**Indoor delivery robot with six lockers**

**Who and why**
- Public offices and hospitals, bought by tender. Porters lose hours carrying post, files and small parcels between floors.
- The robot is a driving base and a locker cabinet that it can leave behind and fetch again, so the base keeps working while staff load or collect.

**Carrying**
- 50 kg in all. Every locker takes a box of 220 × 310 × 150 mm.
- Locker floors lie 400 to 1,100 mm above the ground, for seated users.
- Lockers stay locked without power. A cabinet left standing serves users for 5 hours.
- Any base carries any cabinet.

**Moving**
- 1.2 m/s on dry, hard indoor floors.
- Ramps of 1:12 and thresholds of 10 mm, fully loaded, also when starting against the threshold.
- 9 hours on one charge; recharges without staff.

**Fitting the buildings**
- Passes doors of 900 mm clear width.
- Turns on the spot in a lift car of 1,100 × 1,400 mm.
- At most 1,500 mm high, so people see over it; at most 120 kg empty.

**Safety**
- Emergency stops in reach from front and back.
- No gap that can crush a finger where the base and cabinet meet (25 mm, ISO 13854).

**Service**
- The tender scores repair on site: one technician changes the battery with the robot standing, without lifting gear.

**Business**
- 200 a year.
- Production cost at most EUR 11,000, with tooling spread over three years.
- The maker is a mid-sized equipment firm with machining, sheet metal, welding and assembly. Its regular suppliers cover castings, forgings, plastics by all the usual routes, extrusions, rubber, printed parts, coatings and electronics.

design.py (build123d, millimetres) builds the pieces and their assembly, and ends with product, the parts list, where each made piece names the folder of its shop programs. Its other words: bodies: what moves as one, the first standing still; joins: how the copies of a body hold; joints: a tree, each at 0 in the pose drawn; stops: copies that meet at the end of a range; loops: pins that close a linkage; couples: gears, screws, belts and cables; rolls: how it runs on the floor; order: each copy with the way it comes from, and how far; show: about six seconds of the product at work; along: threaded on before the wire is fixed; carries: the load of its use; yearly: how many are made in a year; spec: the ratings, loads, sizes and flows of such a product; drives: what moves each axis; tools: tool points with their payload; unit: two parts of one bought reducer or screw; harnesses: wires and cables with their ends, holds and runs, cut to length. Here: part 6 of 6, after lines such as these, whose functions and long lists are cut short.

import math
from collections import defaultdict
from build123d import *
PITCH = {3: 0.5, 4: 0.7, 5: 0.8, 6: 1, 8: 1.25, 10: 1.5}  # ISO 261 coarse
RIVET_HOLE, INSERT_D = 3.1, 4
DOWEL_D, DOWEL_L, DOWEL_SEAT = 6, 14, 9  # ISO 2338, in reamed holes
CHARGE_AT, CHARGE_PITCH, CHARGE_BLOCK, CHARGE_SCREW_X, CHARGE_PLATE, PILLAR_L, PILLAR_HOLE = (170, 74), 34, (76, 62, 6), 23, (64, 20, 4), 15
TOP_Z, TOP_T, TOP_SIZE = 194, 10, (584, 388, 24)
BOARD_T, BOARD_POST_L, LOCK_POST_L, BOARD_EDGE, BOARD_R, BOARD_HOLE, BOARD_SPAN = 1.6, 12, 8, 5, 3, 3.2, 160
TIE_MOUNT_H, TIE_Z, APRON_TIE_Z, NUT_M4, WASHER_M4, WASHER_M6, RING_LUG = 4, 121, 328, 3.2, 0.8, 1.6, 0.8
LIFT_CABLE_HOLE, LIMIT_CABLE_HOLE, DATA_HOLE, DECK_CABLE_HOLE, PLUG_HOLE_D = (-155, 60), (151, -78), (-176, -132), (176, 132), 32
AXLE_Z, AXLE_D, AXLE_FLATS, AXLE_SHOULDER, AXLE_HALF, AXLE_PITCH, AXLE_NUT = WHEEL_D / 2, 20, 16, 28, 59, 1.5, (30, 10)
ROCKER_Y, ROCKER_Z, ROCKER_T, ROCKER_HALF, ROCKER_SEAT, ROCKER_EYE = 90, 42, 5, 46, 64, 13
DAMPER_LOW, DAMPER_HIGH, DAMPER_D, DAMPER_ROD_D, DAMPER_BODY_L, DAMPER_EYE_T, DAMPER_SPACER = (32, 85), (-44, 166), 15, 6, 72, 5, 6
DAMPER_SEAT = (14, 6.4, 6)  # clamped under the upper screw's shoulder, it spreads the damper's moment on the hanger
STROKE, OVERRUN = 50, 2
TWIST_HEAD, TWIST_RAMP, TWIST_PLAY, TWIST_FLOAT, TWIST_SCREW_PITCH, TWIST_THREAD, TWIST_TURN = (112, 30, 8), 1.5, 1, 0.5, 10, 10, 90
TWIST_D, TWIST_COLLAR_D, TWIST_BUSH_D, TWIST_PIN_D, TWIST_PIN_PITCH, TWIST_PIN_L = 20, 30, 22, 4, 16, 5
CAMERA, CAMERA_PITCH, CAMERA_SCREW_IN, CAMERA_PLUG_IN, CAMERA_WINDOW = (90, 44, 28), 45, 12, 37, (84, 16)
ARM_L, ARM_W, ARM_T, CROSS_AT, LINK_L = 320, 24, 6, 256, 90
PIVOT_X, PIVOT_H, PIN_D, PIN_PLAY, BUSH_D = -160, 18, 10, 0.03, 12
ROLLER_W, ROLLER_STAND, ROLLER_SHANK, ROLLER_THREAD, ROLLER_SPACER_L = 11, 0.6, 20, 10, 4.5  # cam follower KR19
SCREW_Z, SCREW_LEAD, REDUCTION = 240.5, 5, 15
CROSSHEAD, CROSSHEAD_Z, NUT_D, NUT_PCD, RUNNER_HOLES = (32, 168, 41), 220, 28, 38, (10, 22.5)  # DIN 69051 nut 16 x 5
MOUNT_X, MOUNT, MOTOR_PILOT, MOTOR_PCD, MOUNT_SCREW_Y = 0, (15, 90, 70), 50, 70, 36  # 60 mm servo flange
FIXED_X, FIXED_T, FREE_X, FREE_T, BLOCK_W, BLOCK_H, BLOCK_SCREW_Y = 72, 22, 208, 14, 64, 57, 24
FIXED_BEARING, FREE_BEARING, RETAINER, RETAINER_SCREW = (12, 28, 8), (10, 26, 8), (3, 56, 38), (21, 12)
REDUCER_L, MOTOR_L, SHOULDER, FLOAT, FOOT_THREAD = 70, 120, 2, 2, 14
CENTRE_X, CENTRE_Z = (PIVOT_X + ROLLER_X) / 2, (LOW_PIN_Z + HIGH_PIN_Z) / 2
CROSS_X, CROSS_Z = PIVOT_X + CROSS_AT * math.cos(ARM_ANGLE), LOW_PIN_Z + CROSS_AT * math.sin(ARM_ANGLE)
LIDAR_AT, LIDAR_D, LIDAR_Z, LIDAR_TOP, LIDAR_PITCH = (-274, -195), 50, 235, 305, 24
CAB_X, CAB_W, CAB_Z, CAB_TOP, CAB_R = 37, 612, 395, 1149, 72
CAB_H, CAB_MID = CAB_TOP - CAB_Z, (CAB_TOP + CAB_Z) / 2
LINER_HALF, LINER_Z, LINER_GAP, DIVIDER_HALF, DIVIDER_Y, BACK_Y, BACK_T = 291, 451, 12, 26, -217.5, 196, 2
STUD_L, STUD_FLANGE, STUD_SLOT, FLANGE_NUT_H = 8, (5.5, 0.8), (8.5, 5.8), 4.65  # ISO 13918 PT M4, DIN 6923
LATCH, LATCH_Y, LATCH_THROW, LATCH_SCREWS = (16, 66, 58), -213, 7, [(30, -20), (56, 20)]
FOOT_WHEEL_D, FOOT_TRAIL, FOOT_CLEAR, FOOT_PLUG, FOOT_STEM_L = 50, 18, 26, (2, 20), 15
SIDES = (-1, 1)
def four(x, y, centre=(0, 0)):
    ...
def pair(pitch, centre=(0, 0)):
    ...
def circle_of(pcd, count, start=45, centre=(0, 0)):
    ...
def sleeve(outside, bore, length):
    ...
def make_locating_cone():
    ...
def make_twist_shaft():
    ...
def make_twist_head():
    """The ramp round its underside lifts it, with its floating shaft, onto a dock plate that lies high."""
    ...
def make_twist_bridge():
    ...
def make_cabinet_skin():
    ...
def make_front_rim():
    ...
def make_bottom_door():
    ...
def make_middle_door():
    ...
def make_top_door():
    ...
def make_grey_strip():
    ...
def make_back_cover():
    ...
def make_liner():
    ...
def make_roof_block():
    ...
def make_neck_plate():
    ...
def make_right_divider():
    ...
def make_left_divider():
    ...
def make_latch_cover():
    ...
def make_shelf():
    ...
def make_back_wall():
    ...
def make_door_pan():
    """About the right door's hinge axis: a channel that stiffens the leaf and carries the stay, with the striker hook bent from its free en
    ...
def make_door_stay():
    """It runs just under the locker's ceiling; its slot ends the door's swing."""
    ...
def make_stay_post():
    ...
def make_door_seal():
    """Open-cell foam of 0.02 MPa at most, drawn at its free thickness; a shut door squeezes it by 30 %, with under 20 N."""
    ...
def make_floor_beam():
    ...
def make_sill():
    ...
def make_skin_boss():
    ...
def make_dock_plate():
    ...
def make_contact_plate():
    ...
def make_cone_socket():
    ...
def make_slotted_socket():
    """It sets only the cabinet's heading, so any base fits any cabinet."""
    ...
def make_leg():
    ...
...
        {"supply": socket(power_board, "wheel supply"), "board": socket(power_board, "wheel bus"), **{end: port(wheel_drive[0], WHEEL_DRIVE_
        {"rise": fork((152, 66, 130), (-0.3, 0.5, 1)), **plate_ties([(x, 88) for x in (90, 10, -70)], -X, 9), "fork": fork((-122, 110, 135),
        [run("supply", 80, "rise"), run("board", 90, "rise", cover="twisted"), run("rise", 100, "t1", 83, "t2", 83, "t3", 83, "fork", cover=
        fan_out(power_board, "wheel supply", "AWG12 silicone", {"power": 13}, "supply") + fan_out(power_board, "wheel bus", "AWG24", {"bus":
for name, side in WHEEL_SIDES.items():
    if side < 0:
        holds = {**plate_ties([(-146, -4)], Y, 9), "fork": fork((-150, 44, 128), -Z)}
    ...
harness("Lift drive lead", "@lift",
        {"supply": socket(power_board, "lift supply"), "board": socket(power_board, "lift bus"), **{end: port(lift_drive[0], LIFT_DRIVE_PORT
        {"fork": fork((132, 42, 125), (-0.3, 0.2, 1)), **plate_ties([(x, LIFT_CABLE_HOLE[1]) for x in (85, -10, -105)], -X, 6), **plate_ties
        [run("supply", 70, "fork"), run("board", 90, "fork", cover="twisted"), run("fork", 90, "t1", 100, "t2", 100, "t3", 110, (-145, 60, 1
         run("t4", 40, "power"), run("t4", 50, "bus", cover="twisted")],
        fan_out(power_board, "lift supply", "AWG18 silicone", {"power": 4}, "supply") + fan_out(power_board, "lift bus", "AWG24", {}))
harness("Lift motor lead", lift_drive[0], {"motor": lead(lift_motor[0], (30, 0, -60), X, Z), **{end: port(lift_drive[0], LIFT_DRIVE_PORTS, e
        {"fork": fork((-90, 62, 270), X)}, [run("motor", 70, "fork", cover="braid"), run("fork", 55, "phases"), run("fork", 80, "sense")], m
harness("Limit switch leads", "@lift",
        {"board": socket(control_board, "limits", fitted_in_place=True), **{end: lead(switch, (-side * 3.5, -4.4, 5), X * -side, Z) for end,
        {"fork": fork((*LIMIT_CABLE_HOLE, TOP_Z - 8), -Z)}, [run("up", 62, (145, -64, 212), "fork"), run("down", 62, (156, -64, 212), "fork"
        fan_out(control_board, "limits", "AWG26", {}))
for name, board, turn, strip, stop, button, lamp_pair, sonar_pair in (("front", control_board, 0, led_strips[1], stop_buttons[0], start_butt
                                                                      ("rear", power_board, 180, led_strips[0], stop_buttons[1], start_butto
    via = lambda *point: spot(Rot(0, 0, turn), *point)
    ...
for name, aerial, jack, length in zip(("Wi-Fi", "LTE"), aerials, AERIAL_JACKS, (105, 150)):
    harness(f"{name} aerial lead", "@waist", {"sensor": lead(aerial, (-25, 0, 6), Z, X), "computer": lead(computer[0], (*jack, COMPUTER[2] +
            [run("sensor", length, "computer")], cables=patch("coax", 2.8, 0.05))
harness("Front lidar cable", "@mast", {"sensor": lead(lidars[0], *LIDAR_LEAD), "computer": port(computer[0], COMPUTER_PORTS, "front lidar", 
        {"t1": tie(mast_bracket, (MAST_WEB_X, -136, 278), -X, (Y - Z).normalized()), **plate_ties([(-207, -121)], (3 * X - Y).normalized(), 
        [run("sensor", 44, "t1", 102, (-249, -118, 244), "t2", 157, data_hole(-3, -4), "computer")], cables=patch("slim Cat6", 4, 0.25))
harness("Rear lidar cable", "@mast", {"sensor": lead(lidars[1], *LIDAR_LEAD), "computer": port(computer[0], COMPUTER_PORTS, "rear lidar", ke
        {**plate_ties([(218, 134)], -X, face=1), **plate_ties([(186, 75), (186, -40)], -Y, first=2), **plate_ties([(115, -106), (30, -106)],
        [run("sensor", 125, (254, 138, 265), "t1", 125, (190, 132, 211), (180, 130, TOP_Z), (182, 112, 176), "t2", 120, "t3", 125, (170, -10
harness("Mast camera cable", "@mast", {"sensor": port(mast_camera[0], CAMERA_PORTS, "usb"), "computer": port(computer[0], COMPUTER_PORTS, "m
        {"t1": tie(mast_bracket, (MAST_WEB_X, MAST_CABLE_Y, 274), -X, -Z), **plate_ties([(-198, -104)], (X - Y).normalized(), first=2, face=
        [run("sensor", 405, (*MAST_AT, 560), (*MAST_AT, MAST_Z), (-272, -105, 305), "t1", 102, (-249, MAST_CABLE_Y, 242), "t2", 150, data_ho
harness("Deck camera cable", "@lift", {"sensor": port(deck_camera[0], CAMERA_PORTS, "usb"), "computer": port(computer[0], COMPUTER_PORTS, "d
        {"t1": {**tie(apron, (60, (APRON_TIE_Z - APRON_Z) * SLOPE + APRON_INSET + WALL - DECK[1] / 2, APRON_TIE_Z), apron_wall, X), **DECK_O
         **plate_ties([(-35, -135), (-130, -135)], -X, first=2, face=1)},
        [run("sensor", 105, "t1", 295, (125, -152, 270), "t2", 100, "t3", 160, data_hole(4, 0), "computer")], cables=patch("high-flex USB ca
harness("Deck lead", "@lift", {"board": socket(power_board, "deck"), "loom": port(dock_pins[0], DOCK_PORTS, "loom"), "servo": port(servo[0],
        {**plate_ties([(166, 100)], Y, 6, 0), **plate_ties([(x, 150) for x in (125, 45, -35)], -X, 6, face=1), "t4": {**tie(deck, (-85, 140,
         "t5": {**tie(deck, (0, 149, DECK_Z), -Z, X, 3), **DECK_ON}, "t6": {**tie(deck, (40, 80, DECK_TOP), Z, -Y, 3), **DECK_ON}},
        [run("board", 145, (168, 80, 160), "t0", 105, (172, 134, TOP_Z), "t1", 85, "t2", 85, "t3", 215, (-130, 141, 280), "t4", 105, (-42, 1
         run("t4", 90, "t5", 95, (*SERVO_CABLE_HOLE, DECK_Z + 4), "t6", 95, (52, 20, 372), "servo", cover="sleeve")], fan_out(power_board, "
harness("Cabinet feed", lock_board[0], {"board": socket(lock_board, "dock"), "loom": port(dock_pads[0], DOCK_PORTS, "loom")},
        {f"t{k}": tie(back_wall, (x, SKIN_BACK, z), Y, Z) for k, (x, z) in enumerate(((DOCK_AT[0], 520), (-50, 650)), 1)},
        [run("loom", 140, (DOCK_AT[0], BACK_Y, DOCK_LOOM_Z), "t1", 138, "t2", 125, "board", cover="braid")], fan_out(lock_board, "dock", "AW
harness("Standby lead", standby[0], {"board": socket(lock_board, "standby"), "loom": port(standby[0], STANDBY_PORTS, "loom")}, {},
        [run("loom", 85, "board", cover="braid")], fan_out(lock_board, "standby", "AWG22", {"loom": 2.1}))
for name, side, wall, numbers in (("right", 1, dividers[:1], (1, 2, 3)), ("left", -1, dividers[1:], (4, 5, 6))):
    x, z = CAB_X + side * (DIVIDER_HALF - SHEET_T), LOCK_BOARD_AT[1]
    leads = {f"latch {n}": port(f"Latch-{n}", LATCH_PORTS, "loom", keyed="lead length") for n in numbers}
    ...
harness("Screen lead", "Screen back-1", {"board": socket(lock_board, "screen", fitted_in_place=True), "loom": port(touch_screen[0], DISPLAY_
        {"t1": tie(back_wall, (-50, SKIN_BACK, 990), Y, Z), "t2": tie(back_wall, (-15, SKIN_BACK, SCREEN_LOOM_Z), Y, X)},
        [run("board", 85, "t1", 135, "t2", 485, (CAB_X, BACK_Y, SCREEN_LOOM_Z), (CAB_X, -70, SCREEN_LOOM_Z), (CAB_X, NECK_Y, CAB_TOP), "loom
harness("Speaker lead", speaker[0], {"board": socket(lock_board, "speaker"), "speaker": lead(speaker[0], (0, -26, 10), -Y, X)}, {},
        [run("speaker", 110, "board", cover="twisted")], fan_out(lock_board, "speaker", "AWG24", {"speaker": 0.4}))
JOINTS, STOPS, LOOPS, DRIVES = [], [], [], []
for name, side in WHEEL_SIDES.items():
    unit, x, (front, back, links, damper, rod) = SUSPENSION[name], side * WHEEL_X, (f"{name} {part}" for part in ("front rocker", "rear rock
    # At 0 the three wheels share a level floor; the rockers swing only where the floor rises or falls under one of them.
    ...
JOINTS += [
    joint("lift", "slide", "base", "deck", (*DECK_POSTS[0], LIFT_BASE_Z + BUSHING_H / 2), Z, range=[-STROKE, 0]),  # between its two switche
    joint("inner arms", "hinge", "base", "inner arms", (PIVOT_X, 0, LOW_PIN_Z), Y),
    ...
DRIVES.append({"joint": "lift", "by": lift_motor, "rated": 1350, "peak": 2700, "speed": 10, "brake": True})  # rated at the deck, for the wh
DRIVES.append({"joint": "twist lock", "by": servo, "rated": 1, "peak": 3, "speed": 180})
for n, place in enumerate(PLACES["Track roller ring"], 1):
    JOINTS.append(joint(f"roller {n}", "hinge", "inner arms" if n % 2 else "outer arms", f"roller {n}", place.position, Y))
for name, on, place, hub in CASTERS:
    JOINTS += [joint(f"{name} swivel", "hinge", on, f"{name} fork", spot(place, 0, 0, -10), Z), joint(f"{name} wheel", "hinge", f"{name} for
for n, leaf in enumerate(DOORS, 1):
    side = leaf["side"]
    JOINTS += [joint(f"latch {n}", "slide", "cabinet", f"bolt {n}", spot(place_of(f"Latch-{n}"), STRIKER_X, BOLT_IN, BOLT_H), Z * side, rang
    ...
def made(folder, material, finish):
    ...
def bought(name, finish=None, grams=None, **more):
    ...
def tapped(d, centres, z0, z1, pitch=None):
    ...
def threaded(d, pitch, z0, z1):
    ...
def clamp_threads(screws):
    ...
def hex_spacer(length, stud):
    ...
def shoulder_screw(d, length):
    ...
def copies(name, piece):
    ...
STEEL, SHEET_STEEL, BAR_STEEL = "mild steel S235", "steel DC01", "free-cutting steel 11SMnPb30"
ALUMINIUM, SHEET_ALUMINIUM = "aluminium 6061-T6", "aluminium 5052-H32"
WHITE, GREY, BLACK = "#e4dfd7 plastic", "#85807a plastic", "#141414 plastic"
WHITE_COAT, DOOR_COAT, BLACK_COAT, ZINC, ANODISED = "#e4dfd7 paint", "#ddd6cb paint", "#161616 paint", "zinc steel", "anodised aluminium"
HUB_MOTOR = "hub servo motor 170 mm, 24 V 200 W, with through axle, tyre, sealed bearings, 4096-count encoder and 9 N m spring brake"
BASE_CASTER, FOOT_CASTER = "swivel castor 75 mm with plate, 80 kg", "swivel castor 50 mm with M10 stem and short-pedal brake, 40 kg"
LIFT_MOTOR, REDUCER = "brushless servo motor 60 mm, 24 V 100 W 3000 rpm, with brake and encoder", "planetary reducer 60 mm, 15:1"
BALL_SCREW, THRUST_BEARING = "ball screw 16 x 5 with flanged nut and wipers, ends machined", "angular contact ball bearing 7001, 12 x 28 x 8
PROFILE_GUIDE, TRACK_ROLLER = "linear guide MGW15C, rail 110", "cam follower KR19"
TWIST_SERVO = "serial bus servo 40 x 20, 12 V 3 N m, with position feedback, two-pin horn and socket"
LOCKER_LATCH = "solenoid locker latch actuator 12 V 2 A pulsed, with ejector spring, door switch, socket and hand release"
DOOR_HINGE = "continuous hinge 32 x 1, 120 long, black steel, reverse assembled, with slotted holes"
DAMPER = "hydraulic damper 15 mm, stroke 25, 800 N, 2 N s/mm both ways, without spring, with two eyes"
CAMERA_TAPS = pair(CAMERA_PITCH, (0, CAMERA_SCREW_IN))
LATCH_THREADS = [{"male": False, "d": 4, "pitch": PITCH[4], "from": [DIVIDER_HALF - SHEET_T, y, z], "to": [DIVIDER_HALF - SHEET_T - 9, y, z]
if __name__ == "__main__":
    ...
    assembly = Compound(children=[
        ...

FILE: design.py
        *copies("Locating cone", make_locating_cone()),  # Locating cone
        *copies("Twist bridge", make_twist_bridge()),  # Twist bridge
        *copies("Twist shaft", make_twist_shaft()),  # Twist shaft
        *copies("Twist head", make_twist_head()),  # Twist head
        *copies("Rest pad", make_rest_pad()),  # Rest pad
        *copies("Cabinet skin", make_cabinet_skin()),  # Cabinet skin
        *copies("Front rim", make_front_rim()),  # Front rim
        *copies("Bottom door", make_bottom_door()),  # Bottom door
        *copies("Middle door", make_middle_door()),  # Middle door
        *copies("Top door", make_top_door()),  # Top door
        *copies("Grey strip", make_grey_strip()),  # Grey strip
        *copies("Back cover", make_back_cover()),  # Back cover
        *copies("Liner", make_liner()),  # Liner
        *copies("Roof block", make_roof_block()),  # Roof block
        *copies("Right divider", make_right_divider()),  # Right divider
        *copies("Left divider", make_left_divider()),  # Left divider
        *copies("Latch cover", make_latch_cover()),  # Latch cover
        *copies("Shelf", make_shelf()),  # Shelf
        *copies("Back wall", make_back_wall()),  # Back wall
        *copies("Door pan", make_door_pan()),  # Door pan
        *copies("Door stay", make_door_stay()),  # Door stay
        *copies("Stay post", make_stay_post()),  # Stay post
        *copies("Door seal", make_door_seal()),  # Door seal
        *copies("Floor beam", make_floor_beam()),  # Floor beam
        *copies("Sill", make_sill()),  # Sill
        *copies("Skin boss", make_skin_boss()),  # Skin boss
        *copies("Dock plate", make_dock_plate()),  # Dock plate
        *copies("Contact plate", make_contact_plate()),  # Contact plate
        *copies("Cone socket", make_cone_socket()),  # Cone socket
        *copies("Slotted socket", make_slotted_socket()),  # Slotted socket
        *copies("Leg", make_leg()),  # Leg
        *copies("Upright", make_upright()),  # Upright
        *copies("Side rail", make_side_rail()),  # Side rail
        *copies("Rung", make_rung()),  # Rung
        *copies("Low rail", make_low_rail()),  # Low rail
        *copies("Leg plug", make_leg_plug()),  # Leg plug
        *copies("Caster plug", make_caster_plug()),  # Caster plug
        *copies("Screen bezel", make_screen_bezel()),  # Screen bezel
        *copies("Screen back", make_screen_back()),  # Screen back
        *copies("Neck plate", make_neck_plate()),  # Neck plate
        *copies("Power board", make_power_board()),  # Power board
        *copies("Control board", make_control_board()),  # Control board
        *copies("Lock board", make_lock_board()),  # Lock board
        *copies("Hub motor stator", make_hub_stator()),  # Hub motor stator
        *copies("Hub motor wheel", make_hub_wheel()),  # Hub motor wheel
        *copies("Damper body", make_damper_body()),  # Damper body
        *copies("Damper rod", make_damper_rod()),  # Damper rod
        *copies("Damper spacer", sleeve(14, 8.2, DAMPER_SPACER)),  # Damper spacer
        *copies("Damper seat", sleeve(*DAMPER_SEAT)),  # Damper seat
        *copies("Caster plate", make_caster_plate()),  # Caster plate
        *copies("Caster fork", make_caster_fork()),  # Caster fork
        *copies("Caster wheel", make_caster_wheel()),  # Caster wheel
        *copies("Foot stem", make_caster_stem()),  # Foot stem
        *copies("Foot fork", make_foot_fork()),  # Foot fork
        *copies("Foot wheel", make_foot_wheel()),  # Foot wheel
        *copies("Lift motor", make_lift_motor()),  # Lift motor
        *copies("Lift motor rotor", make_lift_rotor()),  # Lift motor rotor
        *copies("Reducer case", make_reducer_case()),  # Reducer case
        *copies("Reducer input", make_reducer_input()),  # Reducer input
        *copies("Reducer output", make_reducer_output()),  # Reducer output
        *copies("Coupling", make_coupling()),  # Coupling
        *copies("Ball screw", make_ball_screw()),  # Ball screw
        *copies("Ball nut", make_ball_nut()),  # Ball nut
        *copies("Thrust bearing outer ring", make_bearing_ring(FIXED_BEARING, True)),  # Thrust bearing outer ring
        *copies("Thrust bearing inner ring", make_bearing_ring(FIXED_BEARING, False)),  # Thrust bearing inner ring
        *copies("Free bearing outer ring", make_bearing_ring(FREE_BEARING, True)),  # Free bearing outer ring
        *copies("Free bearing inner ring", make_bearing_ring(FREE_BEARING, False)),  # Free bearing inner ring
        *copies("Guide rail", make_guide_rail()),  # Guide rail
        *copies("Guide runner", make_guide_runner()),  # Guide runner
        *copies("Track roller stud", make_follower_stud()),  # Track roller stud
        *copies("Track roller ring", make_follower_ring()),  # Track roller ring
        *copies("Linear bushing", make_linear_bushing()),  # Linear bushing
        *copies("Pivot bush", make_flanged_bush(PIN_D, BUSH_D, ARM_T, 18)),  # Pivot bush
        *copies("Rocker bush", make_flanged_bush(PIN_D, BUSH_D, ROCKER_T, 18)),  # Rocker bush
        *copies("Twist bush", make_flanged_bush(TWIST_D, TWIST_BUSH_D, 9, TWIST_COLLAR_D)),  # Twist bush
        *copies("Battery", make_battery()),  # Battery
        *copies("Standby pack", make_standby_pack()),  # Standby pack
        *copies("Navigation computer", make_computer()),  # Navigation computer
        *copies("Aerial", make_aerial()),  # Aerial
        *copies("Wheel drive", make_wheel_drive()),  # Wheel drive
        *copies("Lift drive", make_lift_drive()),  # Lift drive
        *copies("Twist servo", make_servo_case()),  # Twist servo
        *copies("Twist servo output", make_servo_output()),  # Twist servo output
        *copies("Lidar", make_lidar()),  # Lidar
        *copies("Depth camera", make_depth_camera()),  # Depth camera
        *copies("Sonar", make_sonar()),  # Sonar
        *copies("Small sonar", make_small_sonar()),  # Small sonar
        *copies("Drop sensor", make_drop_sensor()),  # Drop sensor
        *copies("Safety edge", make_safety_edge()),  # Safety edge
        *copies("Corner ranger", make_corner_ranger()),  # Corner ranger
        *copies("Limit switch", make_limit_switch()),  # Limit switch
        *copies("Corner lamp", make_corner_lamp()),  # Corner lamp
        *copies("LED strip", make_led_strip()),  # LED strip
        *copies("Status display", make_status_display()),  # Status display
        *copies("Service port", make_service_port()),  # Service port
        *copies("Stop button", make_stop_button()),  # Stop button
        *copies("Start button", make_start_button()),  # Start button
        *copies("Isolator", make_rotary_switch()),  # Isolator
        *copies("Brake release switch", make_key_switch()),  # Brake release switch
        *copies("Panel nut M22", make_nut(22, 26, 4)),  # Panel nut M22
        *copies("Panel nut M19", make_nut(19, 22, 3)),  # Panel nut M19
        *copies("Fan", make_fan()),  # Fan
        *copies("Dock pins", make_dock_pins()),  # Dock pins
        *copies("Dock pads", make_dock_pads()),  # Dock pads
        *copies("Latch", make_latch()),  # Latch
        *copies("Latch bolt", make_latch_bolt()),  # Latch bolt
        *copies("Hinge fixed leaf", make_hinge_leaf(True)),  # Hinge fixed leaf
        *copies("Hinge moving leaf", make_hinge_leaf(False)),  # Hinge moving leaf
        *copies("Speaker", make_speaker()),  # Speaker
        *copies("Touch screen", make_touch_screen()),  # Touch screen
        *copies("Grommet", make_grommet(BACK_T)),  # Grommet
        *copies("Plate grommet", make_grommet(TOP_T)),  # Plate grommet
        *copies("Wide grommet", make_grommet(TOP_T, PLUG_HOLE_D)),  # Wide grommet
        *copies("Tie mount", make_tie_mount()),  # Tie mount
        *copies("Screw M3x6", make_button_screw(3, 6)),  # Screw M3x6
        *copies("Screw M3x8", make_button_screw(3, 8)),  # Screw M3x8
        *copies("Screw M3x16", make_button_screw(3, 16)),  # Screw M3x16
        *copies("Screw M4x6", make_button_screw(4, 6)),  # Screw M4x6
        *copies("Screw M4x8", make_button_screw(4, 8)),  # Screw M4x8
        *copies("Screw M4x10", make_button_screw(4, 10)),  # Screw M4x10
        *copies("Screw M5x10", make_button_screw(5, 10)),  # Screw M5x10
        *copies("Screw M5x12", make_button_screw(5, 12)),  # Screw M5x12
        *copies("Screw M5x16", make_button_screw(5, 16)),  # Screw M5x16
        *copies("Screw M6x12", make_button_screw(6, 12)),  # Screw M6x12
        *copies("Screw M6x16", make_button_screw(6, 16)),  # Screw M6x16
        *copies("Screw M6x20", make_button_screw(6, 20)),  # Screw M6x20
        *copies("Screw M8x16", make_button_screw(8, 16)),  # Screw M8x16
        *copies("Screw M8x20", make_button_screw(8, 20)),  # Screw M8x20
        *copies("Cap screw M3x10", make_cap_screw(3, 10)),  # Cap screw M3x10
        *copies("Cap screw M4x12", make_cap_screw(4, 12)),  # Cap screw M4x12
        *copies("Cap screw M4x45", make_cap_screw(4, 45)),  # Cap screw M4x45
        *copies("Cap screw M5x20", make_cap_screw(5, 20)),  # Cap screw M5x20
        *copies("Cap screw M5x25", make_cap_screw(5, 25)),  # Cap screw M5x25
        *copies("Cap screw M6x8", make_cap_screw(6, 8)),  # Cap screw M6x8
        *copies("Cap screw M6x20", make_cap_screw(6, 20)),  # Cap screw M6x20
        *copies("Cap screw M8x25", make_cap_screw(8, 25)),  # Cap screw M8x25
        *copies("Sunk screw M4x8", make_sunk_screw(8)),  # Sunk screw M4x8
        *copies("Sunk screw M4x16", make_sunk_screw(16)),  # Sunk screw M4x16
        *copies("Shoulder screw M4x2", make_shoulder_screw(4, 2)),  # Shoulder screw M4x2
        *copies("Shoulder screw M4x5", make_shoulder_screw(4, 5)),  # Shoulder screw M4x5
        *copies("Shoulder screw M5x3", make_shoulder_screw(5, 3)),  # Shoulder screw M5x3
        *copies("Shoulder screw M6x12", make_shoulder_screw(6, 12)),  # Shoulder screw M6x12
        *copies("Weld stud M4x8", make_weld_stud()),  # Weld stud M4x8
        *copies("Clinch stud M4x8", make_clinch_stud()),  # Clinch stud M4x8
        *copies("Contact screw", make_sunk_screw(25)),  # Contact screw
        *copies("Contact pillar", make_pillar()),  # Contact pillar
        *copies("Tapping screw", make_tapping_screw()),  # Tapping screw
        *copies("Nut M4", make_nut(4, 7, NUT_M4)),  # Nut M4
        *copies("Washer M4", sleeve(9, 4.3, WASHER_M4)),  # Washer M4
        *copies("Washer M6", sleeve(12, 6.4, WASHER_M6)),  # Washer M6
        *copies("Nut plate M4", make_nut_plate()),  # Nut plate M4
        *copies("Flange nut M4", make_flange_nut()),  # Flange nut M4
        *copies("Lock nut M8", make_nut(8, 13, 9.2)),  # Lock nut M8
        *copies("Lock nut M12", make_shaft_nut()),  # Lock nut M12
        *copies("Axle nut", make_nut(AXLE_D, *AXLE_NUT)),  # Axle nut
        *copies("Dowel 6x14", make_dowel(DOWEL_D, DOWEL_L)),  # Dowel 6x14
        *copies("Insert M3", sleeve(INSERT_D, 3, -4)),  # Insert M3
        *copies("Stop washer", sleeve(24, 8.4, 2)),  # Stop washer
        *copies("Clinch nut M3", make_clinch_nut(3)),  # Clinch nut M3
        *copies("Clinch nut M4", make_clinch_nut(4)),  # Clinch nut M4
        *copies("Clinch nut M6", make_clinch_nut(6)),  # Clinch nut M6
        *copies("Standoff M3x12", make_standoff(BOARD_POST_L)),  # Standoff M3x12
        *copies("Standoff M3x8", make_standoff(LOCK_POST_L)),  # Standoff M3x8
        *copies("Spacer M4x25", make_spacer(25, 6)),  # Spacer M4x25
        *copies("Spacer M4x35", make_spacer(35, 6)),  # Spacer M4x35
        *copies("Spacer M4x85", make_spacer(85, 9)),  # Spacer M4x85
        *copies("Rivet 3x3", make_rivet(3)),  # Rivet 3x3
        *copies("Rivet 3x3.5", make_rivet(3.5)),  # Rivet 3x3.5
        *copies("Clip 8", make_clip(8, 16, 1)),  # Clip 8
    ])

product = {
    "name": "Indoor delivery robot with lockers",
    "yearly": 200,
    "pieces": {
        "Skirt": made("skirt", "ABS", WHITE),
        "Rear skirt": made("rear_skirt", "ABS", WHITE),
        "Waist shell": made("waist_shell", "ABS", WHITE),
        "Crown": made("crown", "ABS", WHITE),
        "Long band": made("long_band", "acrylic", BLACK),
        "Short band": made("short_band", "acrylic", BLACK),
        "Lamp lens": made("lamp_lens", "PC", "#2b2926 plastic"),
        "Docking reflector": made("reflector", "acrylic", "#b89a55 plastic"),
        "Light band": made("light_band", "acrylic", "#1e9bf0 plastic"),
        "Right corner pad": made("right_pad", "TPU", GREY),
        "Left corner pad": made("left_pad", "TPU", GREY),
        "Button plate": made("button_plate", "ABS", WHITE),
        "Sonar bezel": made("sonar_bezel", "ABS", GREY),
        "Charge block": made("charge_block", "acetal (POM)", BLACK),
        "Charge contact": made("charge_contact", "copper", "nickel"),
        "Mast": made("mast", "aluminium 6063-T6", WHITE_COAT),
        "Mast collar": made("mast_collar", "ABS", WHITE),
        "Head base": made("head_base", "ABS", WHITE),
        "Head hood": made("head_hood", "ABS", WHITE),
        "Mast bracket": made("mast_bracket", STEEL, BLACK_COAT),
        "Lidar bracket": made("lidar_bracket", SHEET_STEEL, BLACK_COAT),
        "Chassis tray": made("tray", STEEL, BLACK_COAT),
        "Top plate": made("top_plate", ALUMINIUM, ANODISED),
        "Frame post": made("frame_post", BAR_STEEL, ZINC),
        "Battery strap": made("battery_strap", SHEET_STEEL, ZINC),
        "Battery hatch": made("battery_hatch", SHEET_ALUMINIUM, WHITE_COAT),
        "Battery pad": made("battery_pad", "foam", "black foam"),
        "Battery cradle": made("battery_cradle", SHEET_ALUMINIUM, ANODISED),
        "Bumper bar": made("bumper_bar", STEEL, BLACK_COAT),
        "Drop bracket": made("drop_bracket", STEEL, BLACK_COAT),
        "Button bracket": made("button_bracket", STEEL, ZINC),
        "Skirt bracket": made("skirt_bracket", STEEL, ZINC),
        "Skirt hanger": made("skirt_hanger", STEEL, ZINC),
        "Skirt cleat": made("skirt_cleat", SHEET_ALUMINIUM, ANODISED),
        "Rocker hanger": made("rocker_hanger", STEEL, ZINC),
        "Front rocker": made("front_rocker", STEEL, ZINC),
        "Rear rocker": made("rear_rocker", STEEL, ZINC),
        "Rocker link": made("rocker_link", STEEL, ZINC),
        "Rocker pin": made("rocker_pin", "steel C45", "blackened steel"),
        "Rocker shaft": made("rocker_shaft", "steel C45", "blackened steel"),
        "Rocker spacer": made("rocker_spacer", STEEL, ZINC),
        "Lift rail": made("lift_rail", "structural steel S355", ZINC),
        "Scissor arm": made("scissor_arm", "structural steel S355", ZINC),
        "Push rod": made("push_rod", "structural steel S355", ZINC),
        "Pivot pin": made("pivot_pin", "steel C45", "blackened steel"),
        "Centre pin": made("centre_pin", "steel C45", "blackened steel"),
        "Centre spacer": made("centre_spacer", BAR_STEEL, ZINC),
        "Roller spacer": made("roller_spacer", BAR_STEEL, ZINC),
        "Cross shaft": made("cross_shaft", "steel C45", "blackened steel"),
        "Trunnion": made("trunnion", "steel C45", "blackened steel"),
        "Crosshead": made("crosshead", ALUMINIUM, ANODISED),
        "Limit flag": made("limit_flag", SHEET_STEEL, ZINC),
        "Motor mount": made("motor_mount", ALUMINIUM, ANODISED),
        "Fixed bearing block": made("fixed_block", ALUMINIUM, ANODISED),
        "Free bearing block": made("free_block", ALUMINIUM, ANODISED),
        "Bearing retainer": made("bearing_retainer", STEEL, ZINC),
        "Deck post": made("deck_post", "steel C45", "steel"),
        "Deck": made("deck", ALUMINIUM, "#8d8983 paint"),
        "Deck apron": made("deck_apron", "ABS", BLACK),
        "Deck riser": made("deck_riser", SHEET_STEEL, BLACK_COAT),
        "Locating cone": made("locating_cone", BAR_STEEL, ZINC),
        "Twist bridge": made("twist_bridge", STEEL, ZINC),
        "Twist shaft": made("twist_shaft", BAR_STEEL, ZINC),
        "Twist head": made("twist_head", "steel C45", ZINC),
        "Rest pad": made("rest_pad", "rubber NR", "black rubber"),
        "Cabinet skin": made("cabinet_skin", SHEET_ALUMINIUM, WHITE_COAT),
        "Front rim": made("front_rim", "aluminium 6063-T6", WHITE_COAT),
        "Bottom door": made("bottom_door", SHEET_ALUMINIUM, DOOR_COAT),
        "Middle door": made("middle_door", SHEET_ALUMINIUM, DOOR_COAT),
        "Top door": made("top_door", SHEET_ALUMINIUM, DOOR_COAT),
        "Grey strip": made("grey_strip", "ABS", GREY),
        "Back cover": made("back_cover", "ABS", WHITE),
        "Liner": made("liner", SHEET_ALUMINIUM, ANODISED),
        "Roof block": made("roof_block", ALUMINIUM, "aluminium"),
        "Right divider": made("right_divider", SHEET_ALUMINIUM, ANODISED),
        "Left divider": made("left_divider", SHEET_ALUMINIUM, ANODISED),
        "Latch cover": made("latch_cover", SHEET_ALUMINIUM, ANODISED),
        "Shelf": made("shelf", SHEET_ALUMINIUM, ANODISED),
        "Back wall": made("back_wall", SHEET_ALUMINIUM, ANODISED),
        "Door pan": made("door_pan", SHEET_STEEL, ZINC),
        "Door stay": made("door_stay", STEEL, ZINC),
        "Stay post": made("stay_post", ALUMINIUM, ANODISED),
        "Door seal": made("door_seal", "foam", "black foam"),
        "Floor beam": made("floor_beam", STEEL, BLACK_COAT),
        "Sill": made("sill", STEEL, BLACK_COAT),
        "Skin boss": made("skin_boss", STEEL, BLACK_COAT),
        "Dock plate": made("dock_plate", STEEL, BLACK_COAT),
        "Contact plate": made("contact_plate", STEEL, BLACK_COAT),
        "Cone socket": made("cone_socket", "acetal (POM)", BLACK),
        "Slotted socket": made("slotted_socket", "acetal (POM)", BLACK),
        "Leg": made("leg", STEEL, WHITE_COAT),
        "Upright": made("upright", STEEL, WHITE_COAT),
        "Side rail": made("side_rail", STEEL, WHITE_COAT),
        "Rung": made("rung", STEEL, WHITE_COAT),
        "Low rail": made("low_rail", STEEL, WHITE_COAT),
        "Leg plug": made("leg_plug", STEEL, WHITE_COAT),
        "Caster plug": made("caster_plug", STEEL, WHITE_COAT),
        "Screen bezel": made("screen_bezel", "ABS", GREY),
        "Screen back": made("screen_back", "ABS", WHITE),
        "Neck plate": made("neck_plate", STEEL, ZINC),
        "Power board": made("power_board", "FR4", "green"),
        "Control board": made("control_board", "FR4", "green"),
        "Lock board": made("lock_board", "FR4", "green"),
        "Hub motor stator": bought(HUB_MOTOR, "steel", 1900, threads=[thread for end in SIDES for thread in threaded(AXLE_D, AXLE_PITCH, end * (ROCKER_HALF - 2), end * AXLE_HALF)]),
        "Hub motor wheel": bought(HUB_MOTOR, "#2a2a2c plastic", 1900),
        "Damper body": bought(DAMPER, "black paint", 55),
        "Damper rod": bought(DAMPER, "steel", 20),
        "Damper spacer": bought("nylon spacer 8.2 x 14 x 6", BLACK, 0.7),
        "Damper seat": bought("hardened steel spacer 6.4 x 14 x 6, zinc plated", ZINC, 5.7),
        "Caster plate": bought(BASE_CASTER, ZINC, 180),
        "Caster fork": bought(BASE_CASTER, ZINC, 170),
        "Caster wheel": bought(BASE_CASTER, "#3a3a3c plastic", 130),
        "Foot stem": bought(FOOT_CASTER, ZINC, 45, threads=threaded(10, PITCH[10], 0, FOOT_STEM_L)),
        "Foot fork": bought(FOOT_CASTER, ZINC, 115),
        "Foot wheel": bought(FOOT_CASTER, "#2a2a2c plastic", 50),
        "Lift motor": bought(LIFT_MOTOR, "black paint", 1150),
        "Lift motor rotor": bought(LIFT_MOTOR, "steel", 250),
        "Reducer case": bought(REDUCER, "aluminium", 600, threads=tapped(5, circle_of(MOTOR_PCD, 4), 0, -14) + tapped(5, circle_of(MOTOR_PCD, 4), -REDUCER_L, 14 - REDUCER_L)),
        "Reducer input": bought(REDUCER, "steel", 60, threads=clamp_threads(INPUT_CLAMPS)),
        "Reducer output": bought(REDUCER, "steel", 340),
        "Coupling": bought("clamping jaw coupling 30 x 36, bores 14 and 10, 7 N m", "aluminium", 55, threads=clamp_threads(COUPLING_CLAMPS)),
        "Ball screw": bought(BALL_SCREW, "steel", 220, threads=threaded(12, 1, FIXED_X, 62)),
        "Ball nut": bought(BALL_SCREW, "steel", 190),
        "Thrust bearing outer ring": bought(THRUST_BEARING, "steel", 15),
        "Thrust bearing inner ring": bought(THRUST_BEARING, "steel", 7),
        "Free bearing outer ring": bought("BEARING 6000"),
        "Free bearing inner ring": bought("BEARING 6000"),
        "Guide rail": bought(PROFILE_GUIDE, "steel", 310),
        "Guide runner": bought(PROFILE_GUIDE, "steel", 140, threads=tapped(4, four(*RUNNER_HOLES), 16, 10.5)),
        "Track roller stud": bought(TRACK_ROLLER, "steel", 14, threads=threaded(8, 1.25, ROLLER_THREAD - ROLLER_SHANK, -ROLLER_SHANK)),
        "Track roller ring": bought(TRACK_ROLLER, "steel", 16),
        "Linear bushing": bought("flanged linear ball bushing LMK16UU", "steel", 105),
        "Pivot bush": bought("flanged dry bush 10 x 12 x 7, PTFE lined", "bronze", 3),
        "Rocker bush": bought("flanged dry bush 10 x 12 x 6, PTFE lined", "bronze", 3),
        "Twist bush": bought("flanged dry bush 20 x 22 x 10, PTFE lined", "bronze", 8),
        "Battery": bought("LiFePO4 battery pack 25.6 V 30 Ah with BMS protection, thermistor, CAN, 25 A fuse and charging socket", "#24508f plastic", 7600),
        "Standby pack": bought("lithium-ion standby battery pack 18 V 3.5 Ah in a flanged case, with keyed socket, 24 V pass-through, 0.5 A charger, BMS protection, thermistor and 4 A fuse", "#24508f plastic", 380),
        "Navigation computer": bought("fanless navigation computer 12 V 25 W with two PoE ports, Wi-Fi and LTE", "#3a3d42 paint", 800),
        "Aerial": bought("self-adhesive Wi-Fi and LTE aerial with coaxial lead and SMA plug", BLACK, 12),
        "Wheel drive": bought("dual hub servo driver 24 V 2 x 15 A peak, with brake outputs, a 24 V input that frees the brakes while it is off and a forward-inhibit input, CANopen", "black paint", 450),
        "Lift drive": bought("brushless servo driver 24 V 10 A with brake output, CANopen", "black paint", 130),
        "Twist servo": bought(TWIST_SERVO, BLACK, 55),
        "Twist servo output": bought(TWIST_SERVO, "aluminium", 10),
        "Lidar": bought("270 degree lidar sensor 20 m, 12 V 3 W over Ethernet, with lead", BLACK, 170, threads=tapped(3, pair(LIDAR_PITCH), 0, -7)),
        "Depth camera": bought("depth camera, USB 5 V 2 W", "#56586e paint", 110, threads=tapped(3, CAMERA_TAPS, 0, 6) + tapped(3, CAMERA_TAPS, CAMERA[2], CAMERA[2] - 6)),
        "Sonar": bought("ultrasonic sensor 5 V, addressed on one wire, with socket", GREY, 12),
        "Small sonar": bought("ultrasonic sensor 10 mm, 5 V, addressed on one wire, with socket", "#c9c2b8 plastic", 4),
        "Drop sensor": bought("multi-zone time-of-flight drop and obstacle sensor, 45 degree field, 4 m, 5 V, with lead", BLACK, 5),
        "Safety edge": bought("self-adhesive safety edge 500 mm, switch with two separate normally closed contacts 24 V 1 A, with four-wire lead", BLACK, 90),
        "Corner ranger": bought("time-of-flight range sensor 5 V, with socket", BLACK, 8),
        "Limit switch": bought("slotted optical sensor 5 V, with lead", BLACK, 5),
        "Corner lamp": bought("LED lamp 12 V 0.5 W, with socket", "white plastic", 4),
        "LED strip": bought("side-emitting LED strip 12 V 4 W, blue, IP67, self-adhesive, with socket", "#1e9bf0 plastic", 50),
        "Status display": bought("battery status display 5 V with adhesive bezel and socket", BLACK, 60),
        "Service port": bought("feed-through service socket with rubber cap", BLACK, 8),
        "Stop button": bought("emergency stop button 22 mm, two NC contacts 24 V 3 A, with socket", "#8f1d18 plastic", 45, threads=threaded(22, 1, 0, -16)),
        "Start button": bought("push button 19 mm, two NO contacts 24 V 2 A, with socket", "stainless steel", 25, threads=threaded(19, 1, 0, -14)),
        "Isolator": bought("two-pole rotary isolator switch 22 mm, 48 V 50 A", "#8f1d18 plastic", 60, threads=threaded(22, 1, 0, -12)),

        "Brake release switch": bought("key switch 22 mm, key trapped while on, one NO and one NC contact 24 V 3 A, with socket", "stainless steel", 50, threads=threaded(22, 1, 0, -12)),
        "Panel nut M22": bought("panel nut M22 x 1", ZINC, 5, threads=tapped(22, [(0, 0)], 0, 4, 1)),
        "Panel nut M19": bought("panel nut M19 x 1", ZINC, 3, threads=tapped(19, [(0, 0)], 0, 3, 1)),
        "Fan": bought("fan 40 x 10, 12 V 1 W", BLACK, 15),
        "Dock pins": bought("spring-pin connector, 5 poles, ground first and pilot last, 30 V 5 A", BLACK, 20),
        "Dock pads": bought("target-pad connector, 5 poles, 30 V 5 A", BLACK, 18),
        "Latch": bought(LOCKER_LATCH, ZINC, 140, threads=LATCH_THREADS),
        "Latch bolt": bought(LOCKER_LATCH, "steel", 5),
        "Hinge fixed leaf": bought(DOOR_HINGE, "blackened steel", 20),
        "Hinge moving leaf": bought(DOOR_HINGE, "blackened steel", 17),
        "Speaker": bought("boxed speaker 8 ohm 3 W", BLACK, 60),
        "Touch screen": bought("10.1 inch touch screen with its computer and Wi-Fi, 12 V 8 W", "#1d1f2e plastic", 620),
        "Grommet": bought("rubber grommet for a 22 mm hole in 2 mm sheet", "black rubber", 2, material="rubber"),
        "Plate grommet": bought("long rubber grommet for a 22 mm hole in 10 mm plate", "black rubber", 4, material="rubber"),
        "Wide grommet": bought("long rubber grommet for a 32 mm hole in 10 mm plate", "black rubber", 6, material="rubber"),
        "Tie mount": bought("self-adhesive cable tie mount 13 x 13", "white plastic", 0.5),
        "Screw M3x6": bought("ISO7380 M3x6"),
        "Screw M3x8": bought("ISO7380 M3x8"),
        "Screw M3x16": bought("ISO7380 M3x16"),
        "Screw M4x6": bought("ISO7380 M4x6"),
        "Screw M4x8": bought("ISO7380 M4x8"),
        "Screw M4x10": bought("ISO7380 M4x10"),
        "Screw M5x10": bought("ISO7380 M5x10"),
        "Screw M5x12": bought("ISO7380 M5x12"),
        "Screw M5x16": bought("ISO7380 M5x16"),
        "Screw M6x12": bought("ISO7380 M6x12"),
        "Screw M6x16": bought("ISO7380 M6x16"),
        "Screw M6x20": bought("ISO7380 M6x20"),
        "Screw M8x16": bought("ISO7380 M8x16"),
        "Screw M8x20": bought("ISO7380 M8x20"),
        "Cap screw M3x10": bought("ISO4762 M3x10"),
        "Cap screw M4x12": bought("ISO4762 M4x12"),
        "Cap screw M4x45": bought("ISO4762 M4x45"),
        "Cap screw M5x20": bought("ISO4762 M5x20"),
        "Cap screw M5x25": bought("ISO4762 M5x25"),
        "Cap screw M6x8": bought("ISO4762 M6x8"),
        "Cap screw M6x20": bought("ISO4762 M6x20"),
        "Cap screw M8x25": bought("ISO4762 M8x25"),
        "Sunk screw M4x8": bought("ISO10642 M4x8"),
        "Sunk screw M4x16": bought("ISO10642 M4x16"),
        "Shoulder screw M4x2": shoulder_screw(4, 2),
        "Shoulder screw M4x5": shoulder_screw(4, 5),
        "Shoulder screw M5x3": shoulder_screw(5, 3),
        "Shoulder screw M6x12": shoulder_screw(6, 12),
        "Weld stud M4x8": bought("capacitor-discharge weld stud ISO 13918 PT M4 x 8, aluminium", "aluminium", 0.3, material=SHEET_ALUMINIUM, threads=threaded(4, PITCH[4], 1, STUD_L)),
        "Clinch stud M4x8": bought("STUD M4x8"),
        "Contact screw": bought("ISO10642 M4x25"),
        "Contact pillar": bought("brass hexagon spacer M4 x 15, threaded through", "brass", 5, threads=tapped(4, [(0, 0)], 0, PILLAR_L)),
        "Tapping screw": bought("TAPPING 2.9x9.5"),
        "Nut M4": bought("ISO4032 M4"),
        "Washer M4": bought("ISO7089 M4"),
        "Washer M6": bought("ISO7089 M6"),
        "Nut plate M4": bought("bonding nut plate M4, 18 mm", ZINC, 4, threads=tapped(4, [(0, 0)], 0, 5)),
        "Flange nut M4": bought("serrated flange nut DIN 6923 M4", ZINC, 1.2, threads=tapped(4, [(0, 0)], 0, FLANGE_NUT_H)),
        "Lock nut M8": bought("ISO7040 M8"),
        "Lock nut M12": bought("self-locking slotted shaft nut GUK M12 x 1", ZINC, 10, threads=tapped(12, [(0, 0)], 0, 7.6, 1)),
        "Axle nut": bought("thin self-locking nut M20 x 1.5", ZINC, 35, threads=tapped(AXLE_D, [(0, 0)], 0, AXLE_NUT[1], AXLE_PITCH)),
        "Dowel 6x14": bought("ISO2338 6x14"),
        "Insert M3": bought("INSERT M3x4"),
        "Stop washer": bought("large washer ISO 7093 M8", ZINC, 6),
        "Clinch nut M3": bought("CLINCH M3"),
        "Clinch nut M4": bought("CLINCH M4"),
        "Clinch nut M6": bought("CLINCH M6"),
        "Standoff M3x12": bought("STANDOFF M3x12"),
        "Standoff M3x8": bought("STANDOFF M3x8"),
        "Spacer M4x25": hex_spacer(25, 6),
        "Spacer M4x35": hex_spacer(35, 6),
        "Spacer M4x85": hex_spacer(85, 9),
        "Rivet 3x3": bought("RIVET 3x3"),
        "Rivet 3x3.5": bought("RIVET 3x3.5"),
        "Clip 8": bought("DIN6799 8"),
    },
    "bodies": dict(BODIES),
    "joins": JOINS,
    "joints": JOINTS,
    "stops": STOPS,
    "loops": [{"between": ["inner arms", "outer arms"], "at": [CENTRE_X, 0, CENTRE_Z], "axis": [0, 1, 0]},
              {"between": ["push rods", "inner arms"], "at": [CROSS_X, 0, CROSS_Z], "axis": [0, 1, 0]}, *LOOPS],
    "couples": [{"follows": "screw", "drive": "crosshead", "ratio": -360 / SCREW_LEAD, "between": ball_screw + ball_nut, "unit": True},
                {"follows": "lift rotor", "drive": "screw", "ratio": REDUCTION, "between": reducer[1:], "unit": True}],
    "drives": DRIVES,
    "tools": [{"on": riser[0], "at": [CAB_X, 0, CAB_MID], "payload_kg": 50}],
    "rolls": {"along": [0, -1, 0], "wheels": [[f"{name} wheel", unit["motor"][1]] for name, unit in SUSPENSION.items()] + [[f"caster {n} wheel", f"Caster wheel-{n}"] for n in range(1, 5)]},
    "carries": [{"on": [f"Shelf-{n}" for n in range(1, 7)], "newtons": 490}],
    # Rails: the pack gives 25.6 V through its own 25 A fuse, the isolator and a 20 A fuse on the power board (Battery lead).
    #   It charges at 6 A through the isolator's second pole, a 10 A relay and a 10 A fuse (Charge lead); a flat pack is woken at its own charging socket.
    #   DRIVE, 25.6 V 13 A: through two stop relays in series to the wheel drive (Wheel drive lead) and, fused at 7.5 A, to the lift drive (Lift drive lead), which runs only at a standstill.
    #   +24VC, 25.6 V 4 A: to the control board (Board link). +12V and +5V: converters on both base boards, for relays, twist servo, lamps, strips and fan, and for sensors and logic.
    #   +12VC: a 5 A converter on the control board gives 3.1 A to the computer (Computer lead), with the lidars and cameras that it feeds through their cables.
    #   DECK, 25.6 V 4 A: relays join it and CAN to the deck's pins only while the cabinet is seated (Deck lead, Cabinet feed). It passes through the standby pack (Standby lead),
    #   which runs the parked cabinet for 6 hours; the lock board makes 12 V for latches, screen and amplifier. Its tilt sensor, a chip, bars the latches above 3 degrees.
    # Each hub motor's phases, Hall sensors, encoder and brake go to the wheel drive (wheel leads), the lift motor's to the lift drive (Lift motor lead).
    # Both stop buttons lie in series in two channels, each with a force-guided relay that holds itself and feeds one stop relay's coil (corner looms, Board link).
    #   Only a fresh press of the rear push button sets them again, and only if both had dropped; they then precharge the drives. Without DRIVE all three spring brakes hold.
    # The safety edge is a protective stop of its own, with two contacts under test pulses (Safety edge lead). One bars forward travel at the wheel drive (Board link, Wheel drive lead);
    #   on either, the controllers open both stop relays, close them again at a standstill and let the robot back off. If the two disagree, it stays stopped.
    # The keyed brake release opens one stop relay and feeds the wheel brakes through both force-guided relays (Brake release lead): either stop button, or overspeed, brakes again.
    # Sonars, drop sensors, lamps and strips go to the nearer board, limit switches, ranger, fan and status display to the control board, latches to the lock board.
    # CAN joins the three boards, both drives, the battery and the service socket.
    "harnesses": HARNESSES,
    "order": ORDER,
    "show": [{"move": {"roll": 600}, "seconds": 1.5},
             {"move": {"latch 2": LATCH_THROW, "latch 6": LATCH_THROW}, "seconds": 0.2},
             {"move": {"door 2": 100, "door 6": 100}, "seconds": 1},
             {"move": {"door 2": 0, "door 6": 0}, "seconds": 1},
             {"move": {"latch 2": 0, "latch 6": 0}, "seconds": 0.2},  # a bolt springs back after its pulse, and the striker's ramp lifts it again
             {"move": {"lift": -FOOT_CLEAR}, "seconds": 3},
             {"move": {"twist lock": TWIST_TURN}, "seconds": 0.6},
             {"move": {"lift": -STROKE, "dock": STROKE - FOOT_CLEAR}, "seconds": 2}],
    "spec": {"grams": 100000, "volts": 25.6, "watts": 70, "run_hours": 9},  # the mass is an estimate: base 60 kg, cabinet 40 kg
}
